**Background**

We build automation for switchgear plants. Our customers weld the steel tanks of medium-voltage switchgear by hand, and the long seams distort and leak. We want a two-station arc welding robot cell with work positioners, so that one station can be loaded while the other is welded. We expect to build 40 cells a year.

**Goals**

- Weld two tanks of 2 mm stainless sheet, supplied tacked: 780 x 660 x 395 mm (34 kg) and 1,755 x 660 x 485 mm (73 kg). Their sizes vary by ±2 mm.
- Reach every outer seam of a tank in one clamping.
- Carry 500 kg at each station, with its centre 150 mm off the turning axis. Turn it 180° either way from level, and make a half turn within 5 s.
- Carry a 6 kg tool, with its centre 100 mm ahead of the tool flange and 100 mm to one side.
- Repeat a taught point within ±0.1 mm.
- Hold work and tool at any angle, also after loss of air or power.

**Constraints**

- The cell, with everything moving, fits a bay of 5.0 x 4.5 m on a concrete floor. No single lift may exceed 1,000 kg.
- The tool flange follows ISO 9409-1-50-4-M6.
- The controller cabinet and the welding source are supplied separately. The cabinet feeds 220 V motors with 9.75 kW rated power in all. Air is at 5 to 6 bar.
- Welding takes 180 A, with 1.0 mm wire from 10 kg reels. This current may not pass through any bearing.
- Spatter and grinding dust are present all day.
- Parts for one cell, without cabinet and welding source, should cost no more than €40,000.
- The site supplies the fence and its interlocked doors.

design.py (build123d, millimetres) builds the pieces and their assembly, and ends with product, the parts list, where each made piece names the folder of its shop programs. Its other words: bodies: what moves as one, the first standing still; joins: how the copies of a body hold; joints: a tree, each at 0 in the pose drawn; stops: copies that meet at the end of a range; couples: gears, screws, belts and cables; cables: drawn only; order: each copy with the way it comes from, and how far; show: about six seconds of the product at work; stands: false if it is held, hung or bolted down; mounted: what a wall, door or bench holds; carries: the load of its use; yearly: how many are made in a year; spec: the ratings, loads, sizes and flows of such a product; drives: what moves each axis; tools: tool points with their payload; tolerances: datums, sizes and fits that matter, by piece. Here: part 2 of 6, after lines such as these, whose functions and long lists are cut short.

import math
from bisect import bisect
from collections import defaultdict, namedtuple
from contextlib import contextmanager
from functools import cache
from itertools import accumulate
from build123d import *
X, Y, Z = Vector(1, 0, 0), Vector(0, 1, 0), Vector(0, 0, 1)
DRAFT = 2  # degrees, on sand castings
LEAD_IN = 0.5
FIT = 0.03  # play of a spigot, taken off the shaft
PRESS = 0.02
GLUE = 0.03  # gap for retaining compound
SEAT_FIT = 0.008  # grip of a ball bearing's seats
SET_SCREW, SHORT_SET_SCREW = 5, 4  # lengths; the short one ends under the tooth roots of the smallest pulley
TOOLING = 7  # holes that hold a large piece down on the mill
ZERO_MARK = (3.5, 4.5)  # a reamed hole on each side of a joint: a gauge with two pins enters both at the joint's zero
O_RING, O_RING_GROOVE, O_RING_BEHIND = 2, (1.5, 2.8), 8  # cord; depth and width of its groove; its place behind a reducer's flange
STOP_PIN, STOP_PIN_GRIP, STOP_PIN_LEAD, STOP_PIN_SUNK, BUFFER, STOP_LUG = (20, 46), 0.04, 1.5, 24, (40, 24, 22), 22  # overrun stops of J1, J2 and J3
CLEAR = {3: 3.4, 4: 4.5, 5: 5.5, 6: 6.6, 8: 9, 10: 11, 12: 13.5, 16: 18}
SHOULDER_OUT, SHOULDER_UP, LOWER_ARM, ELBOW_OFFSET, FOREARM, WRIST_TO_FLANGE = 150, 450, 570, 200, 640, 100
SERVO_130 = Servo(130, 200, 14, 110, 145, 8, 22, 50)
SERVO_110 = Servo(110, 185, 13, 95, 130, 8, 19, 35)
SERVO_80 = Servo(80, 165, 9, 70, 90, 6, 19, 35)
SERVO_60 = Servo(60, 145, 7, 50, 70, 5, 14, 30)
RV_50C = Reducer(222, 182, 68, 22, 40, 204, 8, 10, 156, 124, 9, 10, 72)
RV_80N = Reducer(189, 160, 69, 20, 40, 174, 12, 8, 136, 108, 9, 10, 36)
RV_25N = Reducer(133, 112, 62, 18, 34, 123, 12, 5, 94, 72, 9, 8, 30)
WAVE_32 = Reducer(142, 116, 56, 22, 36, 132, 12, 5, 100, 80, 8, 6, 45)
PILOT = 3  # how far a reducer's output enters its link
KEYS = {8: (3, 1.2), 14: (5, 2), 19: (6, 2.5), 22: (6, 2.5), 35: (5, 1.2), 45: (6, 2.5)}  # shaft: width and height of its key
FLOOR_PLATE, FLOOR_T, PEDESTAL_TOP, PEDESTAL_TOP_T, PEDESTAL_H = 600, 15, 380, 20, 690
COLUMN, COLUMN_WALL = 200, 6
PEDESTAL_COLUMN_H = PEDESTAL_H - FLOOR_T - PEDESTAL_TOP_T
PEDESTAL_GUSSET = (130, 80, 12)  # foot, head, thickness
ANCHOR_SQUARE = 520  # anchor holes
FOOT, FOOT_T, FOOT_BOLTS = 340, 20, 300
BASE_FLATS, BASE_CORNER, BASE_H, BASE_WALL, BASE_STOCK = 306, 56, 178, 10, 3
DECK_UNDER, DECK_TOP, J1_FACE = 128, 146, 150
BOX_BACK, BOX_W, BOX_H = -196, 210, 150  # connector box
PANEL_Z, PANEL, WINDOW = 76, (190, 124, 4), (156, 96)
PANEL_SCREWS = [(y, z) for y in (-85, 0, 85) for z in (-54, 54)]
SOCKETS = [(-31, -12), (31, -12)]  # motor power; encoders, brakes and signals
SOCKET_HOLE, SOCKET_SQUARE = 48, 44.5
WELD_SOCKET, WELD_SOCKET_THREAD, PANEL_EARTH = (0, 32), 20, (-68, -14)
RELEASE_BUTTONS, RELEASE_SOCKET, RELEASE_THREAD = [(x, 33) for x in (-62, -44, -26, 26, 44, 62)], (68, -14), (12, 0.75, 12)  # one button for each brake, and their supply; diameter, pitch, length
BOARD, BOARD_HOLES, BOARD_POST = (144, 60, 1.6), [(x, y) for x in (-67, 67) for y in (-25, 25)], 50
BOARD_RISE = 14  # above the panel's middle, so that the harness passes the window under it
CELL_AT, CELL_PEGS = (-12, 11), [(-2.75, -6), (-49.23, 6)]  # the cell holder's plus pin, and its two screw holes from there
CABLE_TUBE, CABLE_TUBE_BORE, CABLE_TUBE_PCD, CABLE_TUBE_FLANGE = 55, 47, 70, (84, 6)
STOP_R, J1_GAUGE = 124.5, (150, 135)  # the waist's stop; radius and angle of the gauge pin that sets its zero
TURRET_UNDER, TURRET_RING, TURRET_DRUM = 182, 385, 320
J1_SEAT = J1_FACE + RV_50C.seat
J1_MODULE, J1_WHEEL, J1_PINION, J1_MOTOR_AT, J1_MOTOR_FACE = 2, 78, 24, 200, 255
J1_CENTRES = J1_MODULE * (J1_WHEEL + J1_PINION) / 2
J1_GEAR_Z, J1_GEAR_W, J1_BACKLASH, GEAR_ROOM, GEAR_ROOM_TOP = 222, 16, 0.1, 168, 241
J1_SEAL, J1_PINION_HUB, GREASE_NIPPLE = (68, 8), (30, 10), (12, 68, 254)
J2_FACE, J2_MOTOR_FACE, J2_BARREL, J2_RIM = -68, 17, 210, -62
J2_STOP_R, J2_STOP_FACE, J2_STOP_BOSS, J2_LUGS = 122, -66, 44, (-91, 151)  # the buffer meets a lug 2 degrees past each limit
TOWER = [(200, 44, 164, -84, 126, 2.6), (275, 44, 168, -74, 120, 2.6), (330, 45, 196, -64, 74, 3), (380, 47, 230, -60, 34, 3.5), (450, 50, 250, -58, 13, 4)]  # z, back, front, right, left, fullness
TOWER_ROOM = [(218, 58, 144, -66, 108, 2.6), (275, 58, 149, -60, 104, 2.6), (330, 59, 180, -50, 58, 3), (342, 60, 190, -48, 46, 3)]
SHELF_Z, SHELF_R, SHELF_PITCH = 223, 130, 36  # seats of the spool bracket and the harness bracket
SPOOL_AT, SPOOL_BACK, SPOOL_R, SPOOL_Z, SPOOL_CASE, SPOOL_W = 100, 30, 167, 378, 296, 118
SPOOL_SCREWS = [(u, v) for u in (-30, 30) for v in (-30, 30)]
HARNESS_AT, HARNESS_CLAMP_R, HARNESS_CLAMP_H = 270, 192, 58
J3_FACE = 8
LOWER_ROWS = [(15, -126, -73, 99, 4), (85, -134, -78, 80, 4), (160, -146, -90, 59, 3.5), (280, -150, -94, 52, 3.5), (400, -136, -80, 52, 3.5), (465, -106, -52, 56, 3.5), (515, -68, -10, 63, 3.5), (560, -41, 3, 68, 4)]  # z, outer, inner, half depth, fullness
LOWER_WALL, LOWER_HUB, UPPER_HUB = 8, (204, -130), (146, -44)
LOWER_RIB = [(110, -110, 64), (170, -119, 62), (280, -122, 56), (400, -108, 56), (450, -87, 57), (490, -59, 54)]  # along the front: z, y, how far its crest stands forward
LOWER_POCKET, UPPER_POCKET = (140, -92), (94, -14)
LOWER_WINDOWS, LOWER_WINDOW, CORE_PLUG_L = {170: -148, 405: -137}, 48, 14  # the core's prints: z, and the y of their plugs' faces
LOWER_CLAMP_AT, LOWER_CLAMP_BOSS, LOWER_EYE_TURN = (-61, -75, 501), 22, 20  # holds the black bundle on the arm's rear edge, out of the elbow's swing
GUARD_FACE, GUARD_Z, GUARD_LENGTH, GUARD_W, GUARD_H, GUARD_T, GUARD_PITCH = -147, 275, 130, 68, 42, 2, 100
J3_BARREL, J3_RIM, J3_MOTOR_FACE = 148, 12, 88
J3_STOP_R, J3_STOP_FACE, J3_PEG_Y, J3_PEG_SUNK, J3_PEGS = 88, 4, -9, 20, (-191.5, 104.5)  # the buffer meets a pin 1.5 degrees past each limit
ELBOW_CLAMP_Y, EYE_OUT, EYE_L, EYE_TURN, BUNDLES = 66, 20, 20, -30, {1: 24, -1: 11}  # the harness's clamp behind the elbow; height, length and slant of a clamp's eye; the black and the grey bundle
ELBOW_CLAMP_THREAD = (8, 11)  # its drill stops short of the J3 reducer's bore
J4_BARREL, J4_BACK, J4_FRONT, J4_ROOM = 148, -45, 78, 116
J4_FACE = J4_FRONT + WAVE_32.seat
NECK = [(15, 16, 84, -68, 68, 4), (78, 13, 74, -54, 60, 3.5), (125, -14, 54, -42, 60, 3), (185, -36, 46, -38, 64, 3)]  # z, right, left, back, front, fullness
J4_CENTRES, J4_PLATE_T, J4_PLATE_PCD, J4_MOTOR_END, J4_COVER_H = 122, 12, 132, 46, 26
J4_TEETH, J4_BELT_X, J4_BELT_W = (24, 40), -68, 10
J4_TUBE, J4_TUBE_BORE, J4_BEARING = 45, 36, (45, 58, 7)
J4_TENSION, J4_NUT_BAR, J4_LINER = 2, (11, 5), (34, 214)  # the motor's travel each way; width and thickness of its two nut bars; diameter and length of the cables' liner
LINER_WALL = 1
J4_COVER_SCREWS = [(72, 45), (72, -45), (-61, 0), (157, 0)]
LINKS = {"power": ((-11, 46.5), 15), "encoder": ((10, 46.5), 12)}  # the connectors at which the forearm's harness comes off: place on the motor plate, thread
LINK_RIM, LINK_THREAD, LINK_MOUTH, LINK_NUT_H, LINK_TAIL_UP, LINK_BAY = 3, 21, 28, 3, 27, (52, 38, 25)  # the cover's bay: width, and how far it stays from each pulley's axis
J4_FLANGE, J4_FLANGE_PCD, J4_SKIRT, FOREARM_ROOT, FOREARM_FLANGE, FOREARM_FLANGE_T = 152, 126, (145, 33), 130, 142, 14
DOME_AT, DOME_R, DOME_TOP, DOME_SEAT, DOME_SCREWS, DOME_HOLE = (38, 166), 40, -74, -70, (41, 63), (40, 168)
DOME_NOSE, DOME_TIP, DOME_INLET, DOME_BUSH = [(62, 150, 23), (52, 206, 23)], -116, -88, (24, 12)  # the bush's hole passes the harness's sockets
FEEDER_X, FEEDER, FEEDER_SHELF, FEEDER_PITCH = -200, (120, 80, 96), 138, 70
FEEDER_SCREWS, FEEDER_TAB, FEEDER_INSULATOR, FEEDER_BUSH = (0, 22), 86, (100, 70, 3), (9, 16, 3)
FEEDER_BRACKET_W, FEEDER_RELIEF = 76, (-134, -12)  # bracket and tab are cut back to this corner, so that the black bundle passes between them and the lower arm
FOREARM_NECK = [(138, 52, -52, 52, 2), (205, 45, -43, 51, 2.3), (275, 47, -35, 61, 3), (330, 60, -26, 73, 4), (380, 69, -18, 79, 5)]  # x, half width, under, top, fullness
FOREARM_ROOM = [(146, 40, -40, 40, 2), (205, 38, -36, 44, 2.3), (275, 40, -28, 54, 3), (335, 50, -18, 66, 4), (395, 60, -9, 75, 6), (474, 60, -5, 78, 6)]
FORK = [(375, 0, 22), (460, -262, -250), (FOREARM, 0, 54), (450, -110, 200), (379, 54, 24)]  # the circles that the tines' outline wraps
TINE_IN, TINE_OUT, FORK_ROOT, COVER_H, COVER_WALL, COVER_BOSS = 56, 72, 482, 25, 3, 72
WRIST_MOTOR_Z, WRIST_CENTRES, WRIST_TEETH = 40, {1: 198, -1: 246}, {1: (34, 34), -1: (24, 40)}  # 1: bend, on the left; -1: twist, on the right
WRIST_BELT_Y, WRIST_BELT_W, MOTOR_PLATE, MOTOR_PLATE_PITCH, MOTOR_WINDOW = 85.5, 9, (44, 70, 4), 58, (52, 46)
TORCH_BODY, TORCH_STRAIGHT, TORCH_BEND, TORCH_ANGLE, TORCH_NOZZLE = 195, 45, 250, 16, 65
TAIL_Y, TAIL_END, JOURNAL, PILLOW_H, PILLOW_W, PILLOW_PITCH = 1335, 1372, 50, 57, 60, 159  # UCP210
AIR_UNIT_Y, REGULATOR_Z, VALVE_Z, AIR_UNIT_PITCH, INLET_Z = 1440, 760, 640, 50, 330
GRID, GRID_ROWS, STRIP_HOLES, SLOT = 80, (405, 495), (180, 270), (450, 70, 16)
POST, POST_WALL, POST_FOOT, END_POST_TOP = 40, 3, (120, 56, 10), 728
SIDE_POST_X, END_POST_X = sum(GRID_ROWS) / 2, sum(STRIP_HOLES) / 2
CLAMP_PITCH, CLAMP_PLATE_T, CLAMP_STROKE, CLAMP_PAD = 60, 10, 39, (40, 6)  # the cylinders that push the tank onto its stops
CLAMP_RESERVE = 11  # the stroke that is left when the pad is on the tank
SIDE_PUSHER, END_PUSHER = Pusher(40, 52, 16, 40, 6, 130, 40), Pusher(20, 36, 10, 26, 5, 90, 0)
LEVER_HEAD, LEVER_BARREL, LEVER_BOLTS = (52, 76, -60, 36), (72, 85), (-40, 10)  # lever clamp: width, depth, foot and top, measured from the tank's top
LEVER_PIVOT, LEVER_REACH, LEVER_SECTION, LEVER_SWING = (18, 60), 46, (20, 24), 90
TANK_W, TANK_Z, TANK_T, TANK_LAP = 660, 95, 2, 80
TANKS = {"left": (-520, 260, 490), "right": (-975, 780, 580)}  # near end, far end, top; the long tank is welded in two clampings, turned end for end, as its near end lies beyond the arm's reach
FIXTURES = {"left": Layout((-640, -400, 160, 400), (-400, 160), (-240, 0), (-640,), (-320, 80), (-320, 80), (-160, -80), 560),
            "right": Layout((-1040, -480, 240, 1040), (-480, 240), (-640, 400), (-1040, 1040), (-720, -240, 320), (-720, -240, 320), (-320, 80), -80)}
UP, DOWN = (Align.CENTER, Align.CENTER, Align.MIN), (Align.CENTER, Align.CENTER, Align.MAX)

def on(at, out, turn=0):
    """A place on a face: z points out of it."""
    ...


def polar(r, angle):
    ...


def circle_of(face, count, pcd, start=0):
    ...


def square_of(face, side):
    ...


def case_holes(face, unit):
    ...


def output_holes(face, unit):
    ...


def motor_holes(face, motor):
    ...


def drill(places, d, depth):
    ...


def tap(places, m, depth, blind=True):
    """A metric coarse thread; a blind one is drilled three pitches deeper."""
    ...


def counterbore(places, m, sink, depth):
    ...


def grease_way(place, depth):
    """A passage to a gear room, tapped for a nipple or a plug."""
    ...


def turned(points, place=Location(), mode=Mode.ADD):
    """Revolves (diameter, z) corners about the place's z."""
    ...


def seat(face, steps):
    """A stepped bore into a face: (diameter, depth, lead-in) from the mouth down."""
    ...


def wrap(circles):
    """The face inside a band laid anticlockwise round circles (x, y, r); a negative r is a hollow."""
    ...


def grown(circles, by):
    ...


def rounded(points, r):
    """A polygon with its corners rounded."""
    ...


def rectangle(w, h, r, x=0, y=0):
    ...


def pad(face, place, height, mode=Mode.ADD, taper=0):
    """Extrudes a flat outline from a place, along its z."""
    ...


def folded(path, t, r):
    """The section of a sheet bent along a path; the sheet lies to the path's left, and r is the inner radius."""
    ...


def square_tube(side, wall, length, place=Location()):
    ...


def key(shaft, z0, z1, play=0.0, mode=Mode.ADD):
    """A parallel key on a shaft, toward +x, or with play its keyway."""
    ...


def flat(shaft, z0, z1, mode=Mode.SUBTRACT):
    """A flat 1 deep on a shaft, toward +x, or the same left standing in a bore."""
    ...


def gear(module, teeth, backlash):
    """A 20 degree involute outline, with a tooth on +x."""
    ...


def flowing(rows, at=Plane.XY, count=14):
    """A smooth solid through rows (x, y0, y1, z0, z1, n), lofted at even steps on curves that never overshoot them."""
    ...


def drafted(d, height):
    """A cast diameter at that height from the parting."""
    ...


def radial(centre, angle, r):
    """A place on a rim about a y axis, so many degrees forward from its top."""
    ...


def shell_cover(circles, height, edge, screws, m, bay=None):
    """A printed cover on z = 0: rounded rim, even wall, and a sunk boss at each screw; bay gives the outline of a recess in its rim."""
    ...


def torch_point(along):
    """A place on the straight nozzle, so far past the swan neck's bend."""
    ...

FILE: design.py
@cache
def make_torch_neck():
    start = TORCH_BODY - 26
    with BuildPart() as neck:
        with Locations((0, 0, start)):
            Cylinder(8, TORCH_STRAIGHT + 26, align=UP)
        revolve(neck.faces().sort_by(Axis.Z)[-1], Axis((TORCH_BEND, 0, TORCH_BODY + TORCH_STRAIGHT), Y), TORCH_ANGLE)
        turned([(0, 0), (16, 0), (19, 6), (19, TORCH_NOZZLE - 14), (15, TORCH_NOZZLE), (12, TORCH_NOZZLE), (12, TORCH_NOZZLE - 20), (5, TORCH_NOZZLE - 20), (3, TORCH_NOZZLE), (0, TORCH_NOZZLE)], torch_point(0))
    return neck.part


@cache
def make_pillow_block():
    """UCP210; its foot is z = 0 and the shaft runs along y."""
    centre = on((0, 0, PILLOW_H), Y)
    with BuildPart() as block:
        pad(rectangle(206, PILLOW_W, 12), Location(), 21)
        turned([(0, -19), (112, -19), (112, 19), (0, 19)], centre)
        with Locations((0, 0, 21)):
            Box(112, 38, PILLOW_H - 21, align=UP)
        turned([(0, -30), (63.1, -30), (63.1, -12), (72, -12), (72, 12), (63.1, 12), (63.1, 30), (0, 30)], centre, Mode.SUBTRACT)
        drill([Pos(x, 0, 21) for x in (-PILLOW_PITCH / 2, PILLOW_PITCH / 2)], 20, 21)
    return block.part


@cache
def make_pillow_ring():
    with BuildPart() as ring:
        turned([(JOURNAL, -19), (63, -19), (63, -11.95), (71.9, -11.95), (71.9, 11.95), (63, 11.95), (63, 32), (JOURNAL, 32)], on((0, 0, PILLOW_H), Y))
    return ring.part


@cache
def make_regulator():
    """Filter regulator on its wall bracket, z = 0; y is up."""
    with BuildPart() as regulator:
        pad(rectangle(AIR_UNIT_PITCH + 16, 20, 3), Location(), 4)
        with Locations((0, 0, 4)):
            Box(34, 36, 44, align=UP)
        turned([(0, -62), (20, -62), (32, -52), (32, 18), (26, 18), (26, 52), (0, 52)], on((0, 0, 28), Y))
        with Locations((0, 0, 48)):
            Cylinder(18, 16, align=UP)
        drill([Pos(x, 0, 4) for x in (-AIR_UNIT_PITCH / 2, AIR_UNIT_PITCH / 2)], CLEAR[6], 4)
    return regulator.part


@cache
def make_clamp_valve():
    with BuildPart() as valve:
        pad(rectangle(84, 120, 5, y=-15), Location(), 55)
        counterbore([Pos(x, 0, 55) for x in (-AIR_UNIT_PITCH / 2, AIR_UNIT_PITCH / 2)], 6, 51, 55)
    return valve.part


@cache
def make_return_terminal():
    with BuildPart() as block:
        pad(rectangle(AIR_UNIT_PITCH + 20, 36, 4), Location(), 20)
        with Locations(on((0, -18, 10), -Y)):
            Cylinder(9, 14, align=UP)
        counterbore([Pos(x, 0, 20) for x in (-AIR_UNIT_PITCH / 2, AIR_UNIT_PITCH / 2)], 6, 16, 20)
    return block.part


@cache
def make_inlet_box():
    with BuildPart() as box:
        pad(rectangle(AIR_UNIT_PITCH + 40, 80, 6), Location(), 40)
        with Locations((0, -22, 40), (0, 20, 40)):
            Cylinder(14, 16, align=UP)
        counterbore([Pos(x, 0, 40) for x in (-AIR_UNIT_PITCH / 2, AIR_UNIT_PITCH / 2)], 6, 36, 40)
    return box.part


PISTON = 14
ROD_OUT, ROD_THREAD = SIDE_POST_X - POST / 2 - TANK_W / 2 - CLAMP_PAD[1], 13
END_ROD_OUT = TANKS["left"][0] - FIXTURES["left"].end_posts[0] - POST / 2


def cylinder_ports(size):
    return [on((0, size.side / 2 + 16, z), Y) for z in (-12 - size.lock, 12 - size.length)]


def cylinder_threads(size):
    return square_of(Location(), size.square) + square_of(on((0, 0, -size.length), -Z), size.square)


@cache
def make_cylinder_barrel(size):
    """A compact cylinder; its front face is z = 0, and its rod lock, if it has one, lies there."""
    with BuildPart() as barrel:
        pad(rectangle(size.side, size.side, size.screw), Location(), -size.length)
        with Locations(*cylinder_ports(size)):
            Cylinder(6, 16, align=DOWN)
        if size.lock:
            with Locations(on((0, size.side / 2, -size.lock / 2), Y)):
                Cylinder(14, 14, align=UP)
        drill([Location()], size.rod + 0.1, 16 + size.lock)
        drill([Pos(0, 0, -16 - size.lock)], size.bore, CLAMP_RESERVE + PISTON + CLAMP_STROKE)
        drill(cylinder_threads(size), size.screw, 14)
    return barrel.part


def piston_corners(size):
    front, d = -16 - size.lock - CLAMP_RESERVE, size.bore - 0.1
    return [(0, front - PISTON), (d, front - PISTON), (d, front), (size.rod, front)]


@cache
def make_cylinder_rod():
    with BuildPart() as rod:
        turned(piston_corners(SIDE_PUSHER) + [(SIDE_PUSHER.rod, ROD_OUT), (0, ROD_OUT)])
        drill([Pos(0, 0, ROD_OUT)], 8, ROD_THREAD)
    return rod.part


@cache
def make_end_rod():
    """Its plain nose pushes the tank."""
    d = END_PUSHER.rod
    with BuildPart() as rod:
        turned(piston_corners(END_PUSHER) + [(d, END_ROD_OUT - 1), (d - 2, END_ROD_OUT), (0, END_ROD_OUT)])
    return rod.part


LEVER_AXIS = on((0, *LEVER_PIVOT), X)
LEVER_PORTS = [on((x, LEVER_HEAD[2] - LEVER_BARREL[1] - 14, LEVER_HEAD[1] / 2), -Y) for x in (-20, 20)]
LEVER_THREADS = [on((0, y, 0), -Z) for y in LEVER_BOLTS]


@cache
def make_lever_clamp_body():
    """Its back is z = 0, on the post; y is up, and 0 at the tank's top."""
    (width, depth, foot, top), (d, length), (y, z) = LEVER_HEAD, LEVER_BARREL, LEVER_PIVOT
    with BuildPart() as body:
        pad(rectangle(top - foot, depth, 8, (top + foot) / 2, depth / 2), on((-width / 2, 0, 0), X), width)
        pad(rectangle(d, d, 14), on((0, foot, depth / 2), -Y), length)
        with Locations(*LEVER_PORTS):
            Cylinder(6, 14, align=DOWN)
        pad(rectangle(60, 60, 4, y + 14, z + 14), on((-LEVER_SECTION[0] / 2 - 0.1, 0, 0), X), LEVER_SECTION[0] + 0.2, Mode.SUBTRACT)
        drill([LEVER_AXIS * Pos(0, 0, width / 2)], 14.1, width)
        drill(LEVER_THREADS, 8, 16)
    return body.part


@cache
def make_lever_clamp_arm():
    """Its round nose presses just inside the tank's wall."""
    (width, height), nose = LEVER_SECTION, 8
    with BuildPart() as arm:
        pad(wrap([(0, 0, height / 2), (2, LEVER_REACH, nose), (nose - LEVER_PIVOT[0], LEVER_REACH, nose), (-30, LEVER_REACH - 21, -20)]), LEVER_AXIS * Pos(0, 0, -width / 2), width)
        with Locations(LEVER_AXIS):
            Cylinder(7, LEVER_HEAD[0])
    return arm.part


LUG_T, LUG_MOUTH = 3, on((40, 0, 7), X)


@cache
def make_cable_lug():
    with BuildPart() as lug:
        pad(rectangle(32, 20, 8, x=6), Location(), LUG_T)
        with Locations(LUG_MOUTH):
            Cylinder(6.5, 24, align=DOWN)
        drill([Pos(0, 0, LUG_T)], 10.5, LUG_T)
    return lug.part


MANIFOLD_PORTS = [[Pos(16 * k + 8 * side, y, 54) for side in (-1, 1)] for y in (-36, -12, 12, 36) for k in (-1, 1)]
MANIFOLD_INLETS = [on((74, y, 20), X) for y in (22, 38)]


@cache
def make_air_manifold():
    with BuildPart() as manifold:
        pad(rectangle(120, 100, 4), Location(), 40)
        with Locations(*[port for pair in MANIFOLD_PORTS for port in pair], *MANIFOLD_INLETS):
            Cylinder(7, 14, align=DOWN)
        drill([port for pair in MANIFOLD_PORTS for port in pair], 8, 12)
        drill([Pos(x - SIDE_POST_X, 0, 40) for x in GRID_ROWS], CLEAR[10], 40)
    return manifold.part


@cache
def make_post_plug():
    """Its ribs are left out."""
    inside = POST - 2 * POST_WALL + 2 * PRESS
    with BuildPart() as plug:
        pad(rectangle(POST, POST, 2 * POST_WALL), Location(), 3)
        pad(rectangle(inside, inside, POST_WALL), Location(), -12)
    return plug.part


@cache
def make_set_screw(m, length=SET_SCREW):
    with BuildPart() as grub:
        turned([(0, -length), (m - 1, -length), (m, 0.5 - length), (m, 0), (0, 0)])
        with BuildSketch():
            RegularPolygon(m / 4, 6, major_radius=False)
        extrude(amount=-2, mode=Mode.SUBTRACT)
    return grub.part


# ---------------------------------------------------------------- pedestal

@cache
def make_floor_plate():
    with BuildPart() as plate:
        pad(rectangle(FLOOR_PLATE, FLOOR_PLATE, 5), Location(), FLOOR_T)
        drill(square_of(Pos(0, 0, FLOOR_T), ANCHOR_SQUARE), 22, FLOOR_T)
        drill([Pos(0, 0, FLOOR_T)], 60, FLOOR_T)  # vents the column
    return plate.part


@cache
def make_pedestal_column():
    with BuildPart() as column:
        square_tube(COLUMN, COLUMN_WALL, PEDESTAL_COLUMN_H)
    return column.part


@cache
def make_pedestal_gusset():
    foot, head, t = PEDESTAL_GUSSET
    with BuildPart() as gusset:
        with BuildSketch():
            Polygon((0, 10), (10, 0), (foot, 0), (head, PEDESTAL_COLUMN_H), (10, PEDESTAL_COLUMN_H), (0, PEDESTAL_COLUMN_H - 10), align=None)
        extrude(amount=t)
    return gusset.part


@cache
def make_pedestal_top():
    with BuildPart() as plate:
        pad(rectangle(PEDESTAL_TOP, PEDESTAL_TOP, 5), Location(), PEDESTAL_TOP_T)
        tap(square_of(Pos(0, 0, PEDESTAL_TOP_T), FOOT_BOLTS), 16, PEDESTAL_TOP_T, blind=False)
    return plate.part


# ---------------------------------------------------------------- arm base

def octagon(flats, corner, r):
    a, b = flats / 2, flats / 2 - corner
    return rounded([(a, -b), (a, b), (b, a), (-b, a), (-a, b), (-a, -b), (-b, -a), (b, -a)], r)


BASE_PANEL = on((BOX_BACK, 0, PANEL_Z), (-math.cos(math.radians(DRAFT)), 0, math.sin(math.radians(DRAFT))))
BASE_SEAT_FACE = Pos(0, 0, J1_FACE + PILOT)
BASE_SEAT = [(RV_50C.output, PILOT, LEAD_IN), (CABLE_TUBE, J1_FACE + PILOT - DECK_UNDER, 0)]
BASE_UNDERSIDE = on((0, 0, DECK_UNDER), -Z)
BASE_BOSS, BASE_DRAINS = 166, circle_of(Pos(0, 0, DECK_TOP), 4, 220, 45)
BASE_SOLE, SPOT_FACE, DATUM_FLAT = Pos(0, 0, -BASE_STOCK), (30, 1.5), (FOOT / 2 - 2, 60)
TUBE_SEAL_ROOM, BASE_GAUGE = (CABLE_TUBE + 2 * O_RING_GROOVE[0], O_RING_GROOVE[1]), (Pos(*polar(*J1_GAUGE), BASE_H), 12)


@cache
def base_outside():
    """With stock under its sole."""
    back = BOX_BACK - (PANEL_Z + BASE_STOCK) * math.tan(math.radians(DRAFT))
    with BuildPart() as cup:
        turned([(0, J1_FACE + PILOT), (BASE_BOSS, J1_FACE + PILOT), (BASE_BOSS + 14, DECK_TOP), (266, DECK_TOP), (274, DECK_TOP + 4), (280, BASE_H), (0, BASE_H)])
        pad(rectangle(40, STOP_LUG, 4, x=STOP_R + 8), Pos(0, 0, DECK_TOP), BASE_H - DECK_TOP, Mode.SUBTRACT, taper=DRAFT)
    with BuildPart() as base:
        pad(rectangle(FOOT, FOOT, 22), BASE_SOLE, FOOT_T + BASE_STOCK, taper=DRAFT)
        pad(octagon(BASE_FLATS, BASE_CORNER, 16), BASE_SOLE, BASE_H + BASE_STOCK, taper=DRAFT)
        fillet(base.edges(Select.NEW).filter_by_position(Axis.Z, FOOT_T - 1, FOOT_T + 1), 5)
        pad(rectangle(100, BOX_W, 10, x=back + 50), BASE_SOLE, BOX_H + BASE_STOCK, taper=DRAFT)
        add(cup.part, mode=Mode.SUBTRACT)
    return base.part


@cache
def base_room(stock=0):
    """The core, with the connector window; stock lies on the boss under the deck."""
    height = DECK_UNDER + 4 + BASE_STOCK
    with BuildPart() as room:
        pad(octagon(BASE_FLATS - 2 * BASE_WALL, BASE_CORNER - 6, 12), BASE_SOLE, height, taper=DRAFT)
        pad(rectangle(100, BOX_W - 2 * BASE_WALL, 10, x=BOX_BACK + 60), BASE_SOLE, height, taper=DRAFT)
        pad(rectangle(*WINDOW, 8), BASE_PANEL * Pos(0, 0, 4), -24)
        turned([(0, DECK_UNDER - stock), (152 - 5 * stock, DECK_UNDER - stock), (172, DECK_UNDER + 4), (0, DECK_UNDER + 4)], mode=Mode.SUBTRACT)
    return room.part


@cache
def make_arm_base():
    with BuildPart() as base:
        add(base_outside())
        add(base_room(), mode=Mode.SUBTRACT)
        split(bisect_by=Plane.XY)
        pad(wrap([(DATUM_FLAT[0] + 10, side * DATUM_FLAT[1] / 2, 10) for side in (-1, 1)]), Location(), FOOT_T, Mode.SUBTRACT)  # sets the base square
        tap([BASE_PANEL * Pos(*p) for p in PANEL_SCREWS], 5, 8)
        drill(square_of(Pos(0, 0, FOOT_T), FOOT_BOLTS), CLEAR[16], FOOT_T)
        drill(square_of(Pos(0, 0, FOOT_T), FOOT_BOLTS), *SPOT_FACE)
        seat(BASE_SEAT_FACE, BASE_SEAT)
        drill(output_holes(BASE_UNDERSIDE, RV_50C), CLEAR[RV_50C.out_screw], J1_FACE - DECK_UNDER)
        tap(circle_of(BASE_UNDERSIDE, 3, CABLE_TUBE_PCD), 5, 12)
        drill(BASE_DRAINS, TOOLING, DECK_TOP - DECK_UNDER)
        drill([BASE_UNDERSIDE], *TUBE_SEAL_ROOM)
        drill([BASE_GAUGE[0]], TOOLING, BASE_GAUGE[1])
    return base.part


@cache
def make_connector_panel():
    w, h, t = PANEL
    with BuildPart() as panel:
        pad(rectangle(w, h, 6), Location(), t)
        drill([Pos(*p, t) for p in PANEL_SCREWS], CLEAR[5], t)
        drill([Pos(x, y - BOARD_RISE, t) for x, y in BOARD_HOLES], CLEAR[3], t)
        for p in SOCKETS:
            drill([Pos(*p, t)], SOCKET_HOLE, t)
            tap(square_of(Pos(*p, t), SOCKET_SQUARE), 4, t, blind=False)
        drill([Pos(*WELD_SOCKET, t)], WELD_SOCKET_THREAD + 0.5, t)
        drill([Pos(*p, t) for p in (*RELEASE_BUTTONS, RELEASE_SOCKET)], RELEASE_THREAD[0] + 0.5, t)
        tap([Pos(*PANEL_EARTH, t)], 4, t, blind=False)
    return panel.part


@cache
def make_brake_board():
    w, h, t = BOARD
    with BuildPart() as board:
        Box(w, h, t, align=UP)
        drill([Pos(*p, t) for p in BOARD_HOLES], 3.2, t)
        drill([Pos(*CELL_AT, t) * Pos(*p) for p in CELL_PEGS], 2.6, t)
    return board.part


@cache
def make_cable_tube():
    """Both mouths are flared for the harness."""
    (flange, t), bore = CABLE_TUBE_FLANGE, CABLE_TUBE_BORE
    length, d = GEAR_ROOM_TOP + J1_SEAL[1] + 4 - DECK_UNDER, CABLE_TUBE - FIT
    with BuildPart() as tube:
        turned([(bore, 4 - t), (bore + 1, 1.5 - t), (bore + 4, -t), (flange, -t), (flange, 0), (d, 0), (d, length - 3), (d - 2, length), (bore + 4, length), (bore + 1, length - 1.5), (bore, length - 4)])
        drill(circle_of(on((0, 0, -t), -Z), 3, CABLE_TUBE_PCD), CLEAR[5], t)
    return tube.part


@cache
def make_stop_pin():
    """Tempered tough: what its buffer doesn't take of a crash, it takes by bending."""
    d, length = STOP_PIN[0] + STOP_PIN_GRIP, STOP_PIN[1]
    with BuildPart() as pin:
        turned([(0, 0), (d - 2, 0), (d, STOP_PIN_LEAD), (d, length - STOP_PIN_LEAD), (d - 2, length), (0, length)])
    return pin.part


# ---------------------------------------------------------------- turret

J1_MOTOR = Rot(0, 0, J1_MOTOR_AT) * Pos(J1_CENTRES, 0, J1_MOTOR_FACE)
J1_MOTOR_PAD = [(-118, 0, 58), (-118, -88, 26), (-34, -64, 18), (-62, 0, 46)]
J1_MOTOR_SEAT = [(SERVO_110.spigot, 6, LEAD_IN), (60, J1_MOTOR_FACE - J1_GEAR_Z + 4, 0)]
TURRET_UNDERSIDE = on((0, 0, TURRET_UNDER), -Z)
J1_REDUCER_SEAT = [(RV_50C.flange + 2, J1_SEAT - TURRET_UNDER, 0), (RV_50C.body, J1_FACE + RV_50C.length + 1 - TURRET_UNDER, LEAD_IN), (GEAR_ROOM, GEAR_ROOM_TOP - TURRET_UNDER, 0),
                   (J1_SEAL[0], GEAR_ROOM_TOP + J1_SEAL[1] - TURRET_UNDER, LEAD_IN), (CABLE_TUBE + 4, J1_MOTOR_FACE + 2 - TURRET_UNDER, 0)]
J2_AXIS = on((SHOULDER_OUT, 0, SHOULDER_UP), Y)
J2_MOUTH, J2_MOTOR = on((SHOULDER_OUT, J2_RIM, SHOULDER_UP), -Y), J2_AXIS * Pos(0, 0, J2_MOTOR_FACE)
J2_SEAT = [(RV_80N.flange + 2, J2_FACE + RV_80N.seat - J2_RIM, 0), (RV_80N.body, J2_FACE + RV_80N.length + 1 - J2_RIM, LEAD_IN)]
J2_MOTOR_SEAT = [(SERVO_130.spigot, J2_MOTOR_FACE - J2_FACE - RV_80N.length, LEAD_IN)]
J2_MOTOR_SCOOP, UPRIGHT = 192, Plane((0, 0, 0), x_dir=Z, z_dir=Y)
SHELVES = [Rot(0, 0, SPOOL_AT) * Pos(SHELF_R, SPOOL_BACK / 2, SHELF_Z), Rot(0, 0, HARNESS_AT) * Pos(SHELF_R, 0, SHELF_Z)]
SHELF, TURRET_TOOLING = (74, 76, 11), circle_of(TURRET_UNDERSIDE, 4, 354, 45)
J1_STOP, TURRET_GAUGE = TURRET_UNDERSIDE * Pos(-STOP_R, 0) * Rot(0, 0, 90), (on((*polar(*J1_GAUGE), TURRET_UNDER), -Z), 48)
J1_VENT = (GREASE_NIPPLE[0], -GREASE_NIPPLE[1], GREASE_NIPPLE[2])
J2_GREASE = (radial((SHOULDER_OUT, 8, SHOULDER_UP), -65, J2_BARREL / 2), 54)
TURRET_ZERO = radial((SHOULDER_OUT, -50, SHOULDER_UP), 90, drafted(J2_BARREL, 48) / 2)


def shelf_holes(shelf):
    return [shelf * Pos(0, y) for y in (-SHELF_PITCH / 2, SHELF_PITCH / 2)]


@cache
def turret_outside():
    """Parted on y = 0: drum with its ring, the pad of the J1 motor, the tower and the J2 barrel."""
    with BuildPart() as turret:
        turned([(0, TURRET_UNDER), (TURRET_RING - 6, TURRET_UNDER), (TURRET_RING, TURRET_UNDER + 4), (TURRET_RING, 193), (TURRET_RING - 8, 197), (TURRET_DRUM + 10, 200), (TURRET_DRUM, 205),
                (TURRET_DRUM - 2, 220), (TURRET_DRUM - 12, 225), (208, 231), (196, 237), (192, 247), (182, 251), (0, 256)])
        pad(wrap(J1_MOTOR_PAD), Pos(0, 0, 196), J1_MOTOR_FACE - 196)
        add(flowing(TOWER, UPRIGHT))
        turned([(0, J2_RIM), (drafted(J2_BARREL, J2_RIM), J2_RIM), (J2_BARREL, 0), (J2_BARREL - 2, J2_MOTOR_FACE - 5), (J2_BARREL - 10, J2_MOTOR_FACE), (0, J2_MOTOR_FACE)], J2_AXIS)
        for angle in J2_LUGS:
            pad(rectangle(STOP_LUG, 48, 4), radial(J2_AXIS.position, angle, J2_STOP_R - 10) * Rot(90, 0, 0), -J2_RIM - 2, taper=DRAFT)
    return turret.part


@cache
def tower_room():
    """The cored inside of the tower, open to the rear."""
    with BuildPart() as room:
        add(flowing(TOWER_ROOM, UPRIGHT, 8))
        drill([Pos(0, 0, 262)], 196, 60)
        pad(rounded([(-44, 266), (80, 266), (30, 326), (-38, 326)], 12), on((30, 0, 0), X), 70)
    return room.part


@cache
def make_turret():
    with BuildPart() as turret:
        add(turret_outside())
        add(tower_room(), mode=Mode.SUBTRACT)
        seat(TURRET_UNDERSIDE, J1_REDUCER_SEAT)
        tap(case_holes(on((0, 0, J1_SEAT), -Z), RV_50C), RV_50C.screw, 19)
        drill([J1_STOP], STOP_PIN[0], STOP_PIN_SUNK)
        drill([TURRET_GAUGE[0]], TOOLING, TURRET_GAUGE[1])
        tap([Pos(GREASE_NIPPLE), Pos(J1_VENT)], 6, GREASE_NIPPLE[2] - GEAR_ROOM_TOP, blind=False)
        drill(TURRET_TOOLING, TOOLING, 20)
        seat(J1_MOTOR, J1_MOTOR_SEAT)
        tap(motor_holes(J1_MOTOR, SERVO_110), SERVO_110.screw, 15)
        for shelf in SHELVES:
            pad(rectangle(*SHELF), shelf, 30, Mode.SUBTRACT)
            tap(shelf_holes(shelf), 8, 17)
        seat(J2_MOUTH, J2_SEAT)
        tap(case_holes(J2_MOUTH * Pos(0, 0, -J2_SEAT[0][1]), RV_80N), RV_80N.screw, 18)
        drill([J2_MOTOR * Pos(0, 0, 60)], J2_MOTOR_SCOOP, 60)
        seat(J2_MOTOR, J2_MOTOR_SEAT)
        tap(motor_holes(J2_MOTOR, SERVO_130), SERVO_130.screw, 15, blind=False)
        grease_way(*J2_GREASE)
        drill([TURRET_ZERO], *ZERO_MARK)
    return turret.part


J1_PINION_W = J1_GEAR_W + 4


def pinion_screw(radius):
    return on((0, radius, -J1_PINION_HUB[1] / 2), Y)


@cache
def make_j1_pinion():
    hub, length = J1_PINION_HUB
    with BuildPart() as pinion:
        pad(gear(J1_MODULE, J1_PINION, J1_BACKLASH), Location(), J1_PINION_W)
        Cylinder(hub / 2, length, align=DOWN)
        drill([Pos(0, 0, J1_PINION_W)], SERVO_110.shaft + FIT, J1_PINION_W + length)
        key(SERVO_110.shaft, -length, J1_PINION_W, 0.03, Mode.SUBTRACT)
        tap([pinion_screw(hub / 2)], 5, 7, blind=False)
    return pinion.part


SPOOL_BRACKET_T, HARNESS_BRACKET_T = 6, 3


@cache
def make_spool_bracket():
    """Stands on its shelf; x points away from the waist."""
    reach, height, t = SPOOL_R - SHELF_R, SPOOL_Z - SHELF_Z, SPOOL_BRACKET_T
    with BuildPart() as bracket:
        pad(folded([(-20, 0), (reach, 0), (reach, height + 45)], t, t), on((0, 70, 0), -Y), 140)
        pad(Face(Wire.make_polygon([(-35, -1), (35, -1), (35, 20), (60, height - 50), (60, height + 45), (-35, height + 45)])), on((-30, 0, 0), X), 80, Mode.INTERSECT)
        drill(shelf_holes(Pos(0, 0, t)), CLEAR[8], t)
        drill([on((reach, SPOOL_BACK / 2 + u, height + v), X) for u, v in SPOOL_SCREWS], CLEAR[6], t)
    return bracket.part


@cache
def make_harness_bracket():
    t, half = HARNESS_BRACKET_T, 35
    with BuildPart() as bracket:
        pad(folded([(-half, 52), (-half, 0), (half, 0), (half, 52)], t, t), on((-18, 0, 0), X), 112)
        drill(shelf_holes(Pos(0, 0, t)), CLEAR[8], t)
        drill([Pos(HARNESS_CLAMP_R - SHELF_R, 0, t)], CLEAR[6], t)
    return bracket.part


# ---------------------------------------------------------------- lower arm: z runs from J2 to J3

ALONG_Z = Plane((0, 0, 0), x_dir=Z, z_dir=-X)
LOWER_SEAT, UPPER_SEAT = on((0, J2_FACE + PILOT, 0), Y), on((0, J3_FACE + PILOT, LOWER_ARM), Y)
LOWER_FLOOR, UPPER_FLOOR = on((0, LOWER_POCKET[1], 0), -Y), on((0, UPPER_POCKET[1], LOWER_ARM), -Y)
LOWER_TOOLING = [on((x, LOWER_HUB[1], z), -Y) for x, z in ((-64, -64), (64, -64), (0, LOWER_ARM + 66))]
LOWER_ZEROS = [radial((0, -78, 0), 90, LOWER_HUB[0] / 2), radial((0, -3, LOWER_ARM), -90, UPPER_HUB[0] / 2)]
J2_STOP, J3_PEG_SEATS = on((0, J2_STOP_FACE, J2_STOP_R), Y), [radial((0, J3_PEG_Y, LOWER_ARM), angle, UPPER_HUB[0] / 2) for angle in J3_PEGS]
GUARD_SEAT, LOWER_CLAMP = on((0, GUARD_FACE, GUARD_Z), -Y), on(LOWER_CLAMP_AT, -X, LOWER_EYE_TURN)


def guard_holes(face):
    return [face * Pos(0, y) for y in (-GUARD_PITCH / 2, GUARD_PITCH / 2)]


@cache
def lower_arm_outside():
    """Parted on x = 0."""
    with BuildPart() as arm:
        add(flowing([(z, outer, inner, -half, half, n) for z, outer, inner, half, n in LOWER_ROWS], ALONG_Z, 22))
        for (d, outer), face, z, unit in ((LOWER_HUB, J2_FACE, 0, RV_80N), (UPPER_HUB, J3_FACE, LOWER_ARM, RV_25N)):
            turned([(0, outer - 4), (d - 44, outer), (d - 20, outer + 4), (d - 6, outer + 12), (d, outer + 24), (d, face - 5), (d - 8, face - 1), (unit.output + 16, face + PILOT), (0, face + PILOT)], on((0, 0, z), Y))
            if z == 0:
                fillet(arm.edges(Select.NEW), 8)
        add(flowing([(z, y - 11, y + 11, -crest, 20, 6) for z, y, crest in LOWER_RIB], ALONG_Z, 12))
        turned([(0, 0), (J2_STOP_BOSS, 0), (J2_STOP_BOSS + 12, -24), (0, -24)], J2_STOP)
        turned([(0, 0), (LOWER_CLAMP_BOSS, 0), (LOWER_CLAMP_BOSS + 4, LOWER_CLAMP_AT[0]), (0, LOWER_CLAMP_AT[0] - 16)], LOWER_CLAMP)
    return arm.part


@cache
def lower_arm_room():
    """The core, with its windows."""
    rows = [(z, outer + LOWER_WALL, inner - LOWER_WALL, LOWER_WALL - half, half - LOWER_WALL, n) for z, outer, inner, half, n in LOWER_ROWS]
    with BuildPart() as room:
        add(flowing([(118, -131, -93, -59, 59, 3.5), *rows[2:5], (450, -103, -71, -45, 45, 3.5)], ALONG_Z))
        for z, reach in zip(LOWER_WINDOWS, (37, 42)):
            with Locations(on((0, -152, z), Y)):
                Cylinder(LOWER_WINDOW / 2, reach, align=UP)
        drill([J2_STOP], J2_STOP_BOSS - 8, STOP_PIN_SUNK + 11)
    return room.part


@cache
def make_lower_arm():
    with BuildPart() as arm:
        add(lower_arm_outside())
        add(lower_arm_room(), mode=Mode.SUBTRACT)
        for face, floor, (d, _), unit in ((LOWER_SEAT, LOWER_FLOOR, LOWER_POCKET, RV_80N), (UPPER_SEAT, UPPER_FLOOR, UPPER_POCKET, RV_25N)):
            seat(face, [(unit.output, PILOT, LEAD_IN)])
            drill([floor * Pos(0, 0, 70)], d, 70)
            drill(output_holes(floor, unit), CLEAR[unit.out_screw], 26)
            grease_way(floor, 26)  # the old grease leaves here
        pad(rectangle(GUARD_W + 30, GUARD_LENGTH + 6, 11), GUARD_SEAT, 6, Mode.SUBTRACT)
        tap(guard_holes(GUARD_SEAT), 6, 10, blind=False)
        tap([LOWER_CLAMP], 8, 12)
        drill(LOWER_TOOLING, TOOLING, 140)
        drill([J2_STOP], STOP_PIN[0], STOP_PIN_SUNK)
        drill(J3_PEG_SEATS, STOP_PIN[0], J3_PEG_SUNK)
        drill(LOWER_ZEROS, *ZERO_MARK)
    return arm.part

@cache
def make_harness_guard():
    half = GUARD_W / 2
    with BuildPart() as guard:
        pad(folded([(-half, GUARD_H), (-half, 0), (half, 0), (half, GUARD_H)], GUARD_T, GUARD_T), on((0, GUARD_LENGTH / 2, 0), -Y), GUARD_LENGTH)
        drill(guard_holes(Pos(0, 0, GUARD_T)), CLEAR[6], GUARD_T)
    return guard.part


# ---------------------------------------------------------------- elbow: the origin is on J3, x runs along the forearm

J3_MOUTH, J3_MOTOR = on((0, J3_RIM, 0), -Y), on((0, J3_MOTOR_FACE, 0), Y)
J3_SEAT = [(RV_25N.flange + 2, J3_FACE + RV_25N.seat - J3_RIM, 0), (RV_25N.body, J3_FACE + RV_25N.length + 1 - J3_RIM, LEAD_IN)]
J3_MOTOR_SEAT = [(SERVO_80.spigot, J3_MOTOR_FACE - J3_FACE - RV_25N.length, LEAD_IN)]
J4_AXIS = on((0, 0, ELBOW_OFFSET), X)
J4_MOUTH, J4_REAR = J4_AXIS * Pos(0, 0, J4_FRONT), on((J4_BACK, 0, ELBOW_OFFSET), -X)
J4_SEAT = [(WAVE_32.body, WAVE_32.length - WAVE_32.seat + 2, LEAD_IN)]
J4_REAR_SEAT, J4_PLATE_SPIGOT, J4_SPIGOT_H = [(J4_ROOM + 4, 5, LEAD_IN)], J4_ROOM + 3.85, 4  # the plate floats, and its bearing centres it on the drive tube
TAB_LAND, TAB_LAND_SIZE = J4_REAR * Pos(0, FEEDER_TAB), (76, 32, 11)  # for the motor plate's tab
DOME_SEATS = [on((x, DOME_SEAT, ELBOW_OFFSET), -Y) for x in DOME_SCREWS]
DOME_ENTRY, DOME_ENTRY_SIZE = on((DOME_HOLE[0], -J4_BARREL / 2, DOME_HOLE[1]), -Y), (28, 44)
DOME_MOUTH = on((DOME_NOSE[0][0], DOME_INLET, DOME_NOSE[0][1] - DOME_NOSE[0][2] - 2), -Z)
J3_STOP, J3_STOP_SEAT = on((0, J3_STOP_FACE, J3_STOP_R), -Y), (BUFFER[0] + 6, BUFFER[1] + 4, 13)
J3_GREASE, ELBOW_CLAMP = (radial((0, 76, 0), 90, J3_BARREL / 2), 42), on((-J3_BARREL / 2, ELBOW_CLAMP_Y, 0), -X, EYE_TURN)
ELBOW_ZEROS = [radial((0, 20, 0), -90, J3_BARREL / 2), Pos(70, 0, ELBOW_OFFSET + drafted(J4_BARREL, 68) / 2)]


@cache
def elbow_outside():
    """Parted on x = 0."""
    with BuildPart() as elbow:
        turned([(0, J3_RIM), (J3_BARREL, J3_RIM), (J3_BARREL, J3_MOTOR_FACE - 8), (J3_BARREL - 6, J3_MOTOR_FACE - 3), (J3_BARREL - 20, J3_MOTOR_FACE), (0, J3_MOTOR_FACE)], on((0, 0, 0), Y))
        add(flowing([(z, right, left, -front, -back, n) for z, right, left, back, front, n in NECK], ALONG_Z))
        turned([(0, J4_BACK), (drafted(J4_BARREL, J4_BACK), J4_BACK), (J4_BARREL, 0), (drafted(J4_BARREL, J4_FRONT), J4_FRONT), (0, J4_FRONT)], J4_AXIS)
        fillet(elbow.edges(Select.NEW), 12)
    return elbow.part


@cache
def elbow_room():
    """The core: the inside of the J4 barrel and of the neck."""
    with BuildPart() as room:
        turned([(0, J4_BACK), (J4_ROOM, J4_BACK), (J4_ROOM, 8), (WAVE_32.body - 6, 20), (WAVE_32.body - 6, 60), (0, 60)], J4_AXIS)
        add(flowing([(106, 9, 51, -46, 34, 3), (125, -3, 44, -44, 30, 3), (165, -16, 34, -18, 26, 3)], ALONG_Z, 6))
    return room.part


@cache
def make_elbow_housing():
    with BuildPart() as elbow:
        add(elbow_outside())
        add(elbow_room(), mode=Mode.SUBTRACT)
        seat(J3_MOUTH, J3_SEAT)
        tap(case_holes(J3_MOUTH * Pos(0, 0, -J3_SEAT[0][1]), RV_25N), RV_25N.screw, 16)
        seat(J3_MOTOR, J3_MOTOR_SEAT)
        tap(motor_holes(J3_MOTOR, SERVO_80), SERVO_80.screw, J3_MOTOR_SEAT[0][1], blind=False)
        seat(J4_MOUTH, J4_SEAT)
        tap(case_holes(J4_MOUTH, WAVE_32), WAVE_32.screw, 13)
        seat(J4_REAR, J4_REAR_SEAT)
        pad(rectangle(*TAB_LAND_SIZE), TAB_LAND, 6, Mode.SUBTRACT)
        tap(circle_of(J4_REAR, 6, J4_PLATE_PCD, 30), 5, 13)
        drill([place * Pos(0, 0, 6) for place in DOME_SEATS], 16, 6)
        tap(DOME_SEATS, 4, 7)
        drill([DOME_ENTRY], *DOME_ENTRY_SIZE)
        pad(rectangle(*J3_STOP_SEAT), J3_STOP, 12, Mode.SUBTRACT)
        drill([J3_STOP], STOP_PIN[0], STOP_PIN_SUNK)
        grease_way(*J3_GREASE)
        tap([ELBOW_CLAMP], *ELBOW_CLAMP_THREAD)
        drill(ELBOW_ZEROS, *ZERO_MARK)
    return elbow.part


def dome_lobe(outline, top, edge):
    """A pad with a rounded rim on the elbow's right side; the outline lies in x and z."""
    with BuildPart() as lobe:
        pad(outline, on((0, -48, 0), -Y), -48 - top)
        fillet(lobe.edges().group_by(Axis.Y)[0], edge)
    return lobe.part


def dome_lobes(inset):
    return [dome_lobe(Face(Wire.make_circle(DOME_R - inset)).moved(Pos(*DOME_AT)), DOME_TOP + inset, 24 - inset), dome_lobe(wrap(grown(DOME_NOSE, -inset)), DOME_TIP + inset, 21 - inset)]


@cache
def make_cable_dome():
    """Caps the place where the harness enters the elbow, in whose frame it is drawn. Its rear is low, to pass the lower arm when the elbow folds right back."""
    outer, inner = dome_lobes(0), dome_lobes(COVER_WALL)
    with BuildPart() as inside:
        add(inner)
        drill([place * Pos(0, 0, 60) for place in DOME_SEATS], 13, 80)
    with BuildPart() as dome:
        add(outer)
        add(inside.part, mode=Mode.SUBTRACT)
        drill([J4_AXIS * Pos(0, 0, 90)], J4_BARREL + 1.5, 140)
        drill([J4_AXIS * Pos(0, 0, 90)], J4_FLANGE + 5, 90 - J4_FRONT + 1)
        with Locations(*DOME_SEATS):
            Cylinder(6.5, 6, align=UP)
        counterbore([place * Pos(0, 0, 60) for place in DOME_SEATS], 4, 54, 60)
        drill([DOME_MOUTH], DOME_BUSH[0], DOME_BUSH[1] + 2)
    return dome.part


# The motor plate and its cover lie in J4_PLATE: z points to the rear, x toward the motor, y down.
J4_PLATE = J4_REAR
J4_OUTLINE = [(0, 0, J4_BARREL / 2), (J4_CENTRES, 0, J4_MOTOR_END)]
J4_PLATE_OUTLINE = [(0, 0, J4_BARREL / 2), (J4_CENTRES, 0, J4_MOTOR_END), *[(x, FEEDER_TAB, 12) for x in FEEDER_SCREWS[::-1]]]
FEEDER_SEATS = [(x, FEEDER_TAB) for x in FEEDER_SCREWS]
J4_BEARING_SEAT = [(J4_BEARING[1] - SEAT_FIT, J4_BEARING[2], LEAD_IN), (J4_BEARING[1] - 3, J4_PLATE_T + J4_SPIGOT_H, 0)]
J4_MOTOR_FACE, J4_SPIGOT_SLOT = on((J4_CENTRES, 0, 0), -Z), (SERVO_60.spigot + 2 * J4_TENSION, SERVO_60.spigot + 0.2, SERVO_60.spigot / 2)
J4_MOTOR_SLOTS = motor_holes(Pos(J4_CENTRES, 0, J4_PLATE_T), SERVO_60)
J4_SCREW_SQUARE, J4_SLOT_W, J4_GROOVE_W = SERVO_60.pcd / math.sqrt(2), 6, J4_NUT_BAR[0] + 1
J4_GROOVES, J4_GROOVE_L = [Pos(J4_CENTRES, side * J4_SCREW_SQUARE / 2, J4_PLATE_T) for side in (-1, 1)], J4_SCREW_SQUARE + 2 * J4_TENSION


@cache
def make_j4_motor_plate():
    back = Pos(0, 0, J4_PLATE_T)
    with BuildPart() as plate:
        pad(wrap(J4_PLATE_OUTLINE), Location(), J4_PLATE_T)
        Cylinder(J4_PLATE_SPIGOT / 2, J4_SPIGOT_H, align=DOWN)
        seat(back, J4_BEARING_SEAT)
        pad(rectangle(*J4_SPIGOT_SLOT), J4_MOTOR_FACE, -3.5, Mode.SUBTRACT)
        drill([J4_MOTOR_FACE], 24, J4_PLATE_T)
        counterbore(circle_of(back, 6, J4_PLATE_PCD, 30), 5, 6, J4_PLATE_T)
        with BuildSketch(*J4_MOTOR_SLOTS):  # the motor slides, to tension the belt
            SlotCenterToCenter(2 * J4_TENSION, J4_SLOT_W)
        extrude(amount=-J4_PLATE_T, mode=Mode.SUBTRACT)
        with BuildSketch(*J4_GROOVES):
            SlotCenterToCenter(J4_GROOVE_L, J4_GROOVE_W)
        extrude(amount=-J4_NUT_BAR[1], mode=Mode.SUBTRACT)
        tap([back * Pos(*p) for p in J4_COVER_SCREWS], 4, 8)
        tap([back * Pos(*p) for p in FEEDER_SEATS], 6, J4_PLATE_T, blind=False)
        for p, d in LINKS.values():
            drill([back * Pos(*p)], d + 0.5, J4_PLATE_T + J4_SPIGOT_H)
    return plate.part


@cache
def make_j4_nut_bar():
    """Takes two of the J4 motor's screws, which are thus tightened from the motor's side alone, with the belt on."""
    width, t = J4_NUT_BAR
    with BuildPart() as bar:
        with BuildSketch():
            SlotCenterToCenter(J4_SCREW_SQUARE, width)
        extrude(amount=t)
        tap([Pos(side * J4_SCREW_SQUARE / 2, 0, t) for side in (-1, 1)], SERVO_60.screw, t, blind=False)
    return bar.part


def link_bay(wall):
    """Open to the cover's lower rim, so that the cover lifts off past the connectors."""
    width, large, small = LINK_BAY
    return (rectangle(width + 2 * wall, 80, 1, y=55) - wrap([(0, 0, large - wall), (J4_CENTRES, 0, small - wall)])).face()


@cache
def make_j4_belt_cover():
    with BuildPart() as cover:
        add(shell_cover(J4_OUTLINE, J4_COVER_H, 10, J4_COVER_SCREWS, 4, link_bay))
        drill([Pos(0, 0, J4_COVER_H)], J4_LINER[0] + 4, COVER_WALL)
    return cover.part


J4_TUBE_FRONT = J4_FACE - WAVE_32.length - 3
J4_TUBE_SHOULDER = J4_BACK - J4_PLATE_T + J4_BEARING[2]
J4_TUBE_END = J4_BELT_X - J4_BELT_W / 2 - 2
J4_FLAT_END = J4_BELT_X + J4_BELT_W / 2 + 1.5
J4_SOCKET, J4_SOCKET_FLOOR = WAVE_32.input + 10, J4_FACE - WAVE_32.length - 16
J4_SET_SCREW, J4_KEY_SLOT = on((0, J4_SOCKET / 2, J4_TUBE_FRONT - 6), Y), on((J4_SOCKET / 2, 0, J4_TUBE_FRONT), X, 90)


@cache
def make_j4_drive_tube():
    """Carries the belt's torque to the wave generator, whose key lies in the socket's slot; z is the elbow's x."""
    floor, bore, shank = J4_SOCKET_FLOOR, WAVE_32.input + GLUE, J4_TUBE + 3
    with BuildPart() as tube:
        turned([(J4_TUBE_BORE, J4_TUBE_END), (J4_TUBE - 1, J4_TUBE_END), (J4_TUBE + SEAT_FIT, J4_TUBE_END + 0.5), (J4_TUBE + SEAT_FIT, J4_TUBE_SHOULDER), (shank, J4_TUBE_SHOULDER), (shank, floor - 10),
                (J4_SOCKET, floor - 5), (J4_SOCKET, J4_TUBE_FRONT), (bore + 1, J4_TUBE_FRONT), (bore, J4_TUBE_FRONT - 0.5), (bore, floor), (J4_TUBE_BORE, floor)])
        flat(J4_TUBE, J4_TUBE_END, J4_FLAT_END)
        with BuildSketch(J4_KEY_SLOT):
            SlotCenterToCenter(2 * (J4_TUBE_FRONT - floor), KEYS[WAVE_32.input][0])
        extrude(amount=-6, mode=Mode.SUBTRACT)
        tap([J4_SET_SCREW], 5, 7, blind=False)
    return tube.part


FEEDER_BRACKET_T = 4


@cache
def make_feeder_bracket():
    """Drawn in the elbow's frame: it hangs on the motor plate's tab and carries the feeder behind the belt cover."""
    back, t, tab, top = J4_BACK - J4_PLATE_T, FEEDER_BRACKET_T, ELBOW_OFFSET - FEEDER_TAB, FEEDER_SHELF - FEEDER_INSULATOR[2]
    half, (corner, edge) = FEEDER_BRACKET_W / 2, FEEDER_RELIEF
    with BuildPart() as bracket:
        pad(folded([(back, tab + 9), (back, tab - 18), (back - 48, tab - 18), (back - 69, top - t), (FEEDER_X - 50, top - t)][::-1], t, t), on((0, half, 0), -Y), FEEDER_BRACKET_W)
        with BuildSketch() as relief:
            Polygon((back, -half), (back, edge), (corner, edge), (FEEDER_X + FEEDER_INSULATOR[0] / 2, -half), align=None)
            fillet(relief.vertices().sort_by_distance((corner, edge))[0], 8)
        extrude(amount=top, mode=Mode.SUBTRACT)
        drill([on((back - t, y, ELBOW_OFFSET - z), -X) for y, z in FEEDER_SEATS], CLEAR[6], t)
        drill(feeder_holes(Pos(FEEDER_X, 0, top)), FEEDER_BUSH[0], t)
    return bracket.part


def feeder_holes(face):
    return [face * Pos(x, 0) for x in (-FEEDER_PITCH / 2, FEEDER_PITCH / 2)]


@cache
def make_feeder_insulator():
    """Keeps the welding current off the arm."""
    t = FEEDER_INSULATOR[2]
    with BuildPart() as plate:
        Box(*FEEDER_INSULATOR, align=UP)
        drill(feeder_holes(Pos(0, 0, t)), CLEAR[6], t)
    return plate.part


J4_FLANGE_T, FOREARM_PILOT, J4_SINK = FOREARM_ROOT - J4_FACE, 44, 7
J4_DOWEL, J4_FLANGE_ZERO = Pos(J4_FLANGE_PCD / 2, 0), on((0, J4_FLANGE / 2, 4), Y)


def forearm_bolts(face):
    return circle_of(face, 8, J4_FLANGE_PCD, 22.5)


@cache
def make_j4_flange():
    """Between the J4 reducer's output, at z = 0, and the forearm; its skirt covers the reducer."""
    t, pilot, output, bore, (skirt, drop) = J4_FLANGE_T, FOREARM_PILOT - FIT, WAVE_32.output, J4_LINER[0] + GLUE, J4_SKIRT
    with BuildPart() as flange:
        turned([(bore, 0), (output, 0), (output, 0.5 - PILOT), (output + 1, -PILOT), (skirt, -PILOT), (skirt, -drop), (J4_FLANGE - 1, -drop), (J4_FLANGE, 0.5 - drop), (J4_FLANGE, t - 4), (FOREARM_FLANGE + 1, t),
                (pilot, t), (pilot, t + 3.5), (pilot - 1, t + 4), (bore + 1, t + 4), (bore, t + 3.5)])
        counterbore(output_holes(Pos(0, 0, t), WAVE_32), WAVE_32.out_screw, J4_SINK, t)
        tap(forearm_bolts(Pos(0, 0, t)), 6, t + PILOT, blind=False)
        drill([Pos(0, 0, t) * J4_DOWEL], 6, 7)
        drill([J4_FLANGE_ZERO], *ZERO_MARK)
    return flange.part


@cache
def make_j4_liner():
    """Turns with the forearm, and keeps the cables off the fast drive tube round it; its front end is z = 0."""
    d, length = J4_LINER
    bore = d - 2 * LINER_WALL
    with BuildPart() as tube:
        turned([(bore, LEAD_IN - length), (bore + 2 * LEAD_IN, -length), (d, -length), (d, 0), (bore + 2 * LEAD_IN, 0), (bore, -LEAD_IN)])
    return tube.part


# ---------------------------------------------------------------- forearm: x is the axis of J4

FOREARM_FACE = on((FOREARM_ROOT, 0, 0), -X)
FOREARM_SEAT = [(FOREARM_PILOT, 18, LEAD_IN)]
FOREARM_TOOLING, TOOLING_SINK = [(404, -4), (540, 20)], (16, 6)  # under the covers
SCREW_LAND, SCREW_LAND_D = on((FOREARM_ROOT + FOREARM_FLANGE_T - 4, 0, 0), X), J4_FLANGE_PCD - 12
FOREARM_ZERO = on((FOREARM, -65, -FORK[2][2]), -Z)


def wrist_motor_x(side):
    return FOREARM - math.sqrt(WRIST_CENTRES[side] ** 2 - WRIST_MOTOR_Z ** 2)


def tine(side, x, z, out=0):
    """A place on the outer face of a tine."""
    return on((x, side * (TINE_OUT + out), z), Y * side)


def motor_plate_holes(face):
    return [face * Pos(0, y) for y in (-MOTOR_PLATE_PITCH / 2, MOTOR_PLATE_PITCH / 2)]


@cache
def fork_gap():
    with BuildPart() as gap:
        for height in (100, -60):
            pad(rectangle(300, 2 * TINE_IN, 24, x=FORK_ROOT + 150), Location(), height, taper=-DRAFT)
    return gap.part


@cache
def forearm_outside(stock=0):
    """Parted on z = 0; stock lies on the tines."""
    back, front = FOREARM_ROOT, FOREARM_ROOT + FOREARM_FLANGE_T
    with BuildPart() as forearm:
        turned([(0, back), (FOREARM_FLANGE, back), (FOREARM_FLANGE, front - 2), (110, front), (98, front + 6), (0, front + 6)], on((0, 0, 0), X))
        add(flowing([(x, -half, half, under, top, n) for x, half, under, top, n in FOREARM_NECK]))
        pad(wrap(FORK), on((0, TINE_OUT + stock, 0), -Y), 2 * (TINE_OUT + stock))
        add(fork_gap(), mode=Mode.SUBTRACT)
    return forearm.part


@cache
def forearm_room():
    """The core: the neck, the motors' room and the torch cable's way out."""
    with BuildPart() as room:
        add(flowing([(x, -half, half, under, top, n) for x, half, under, top, n in FOREARM_ROOM], count=20))
        pad(wrap([(0, 14, 17), (0, 26, 17)]), on((FORK_ROOT - 14, 0, 0), X), 20)
    return room.part
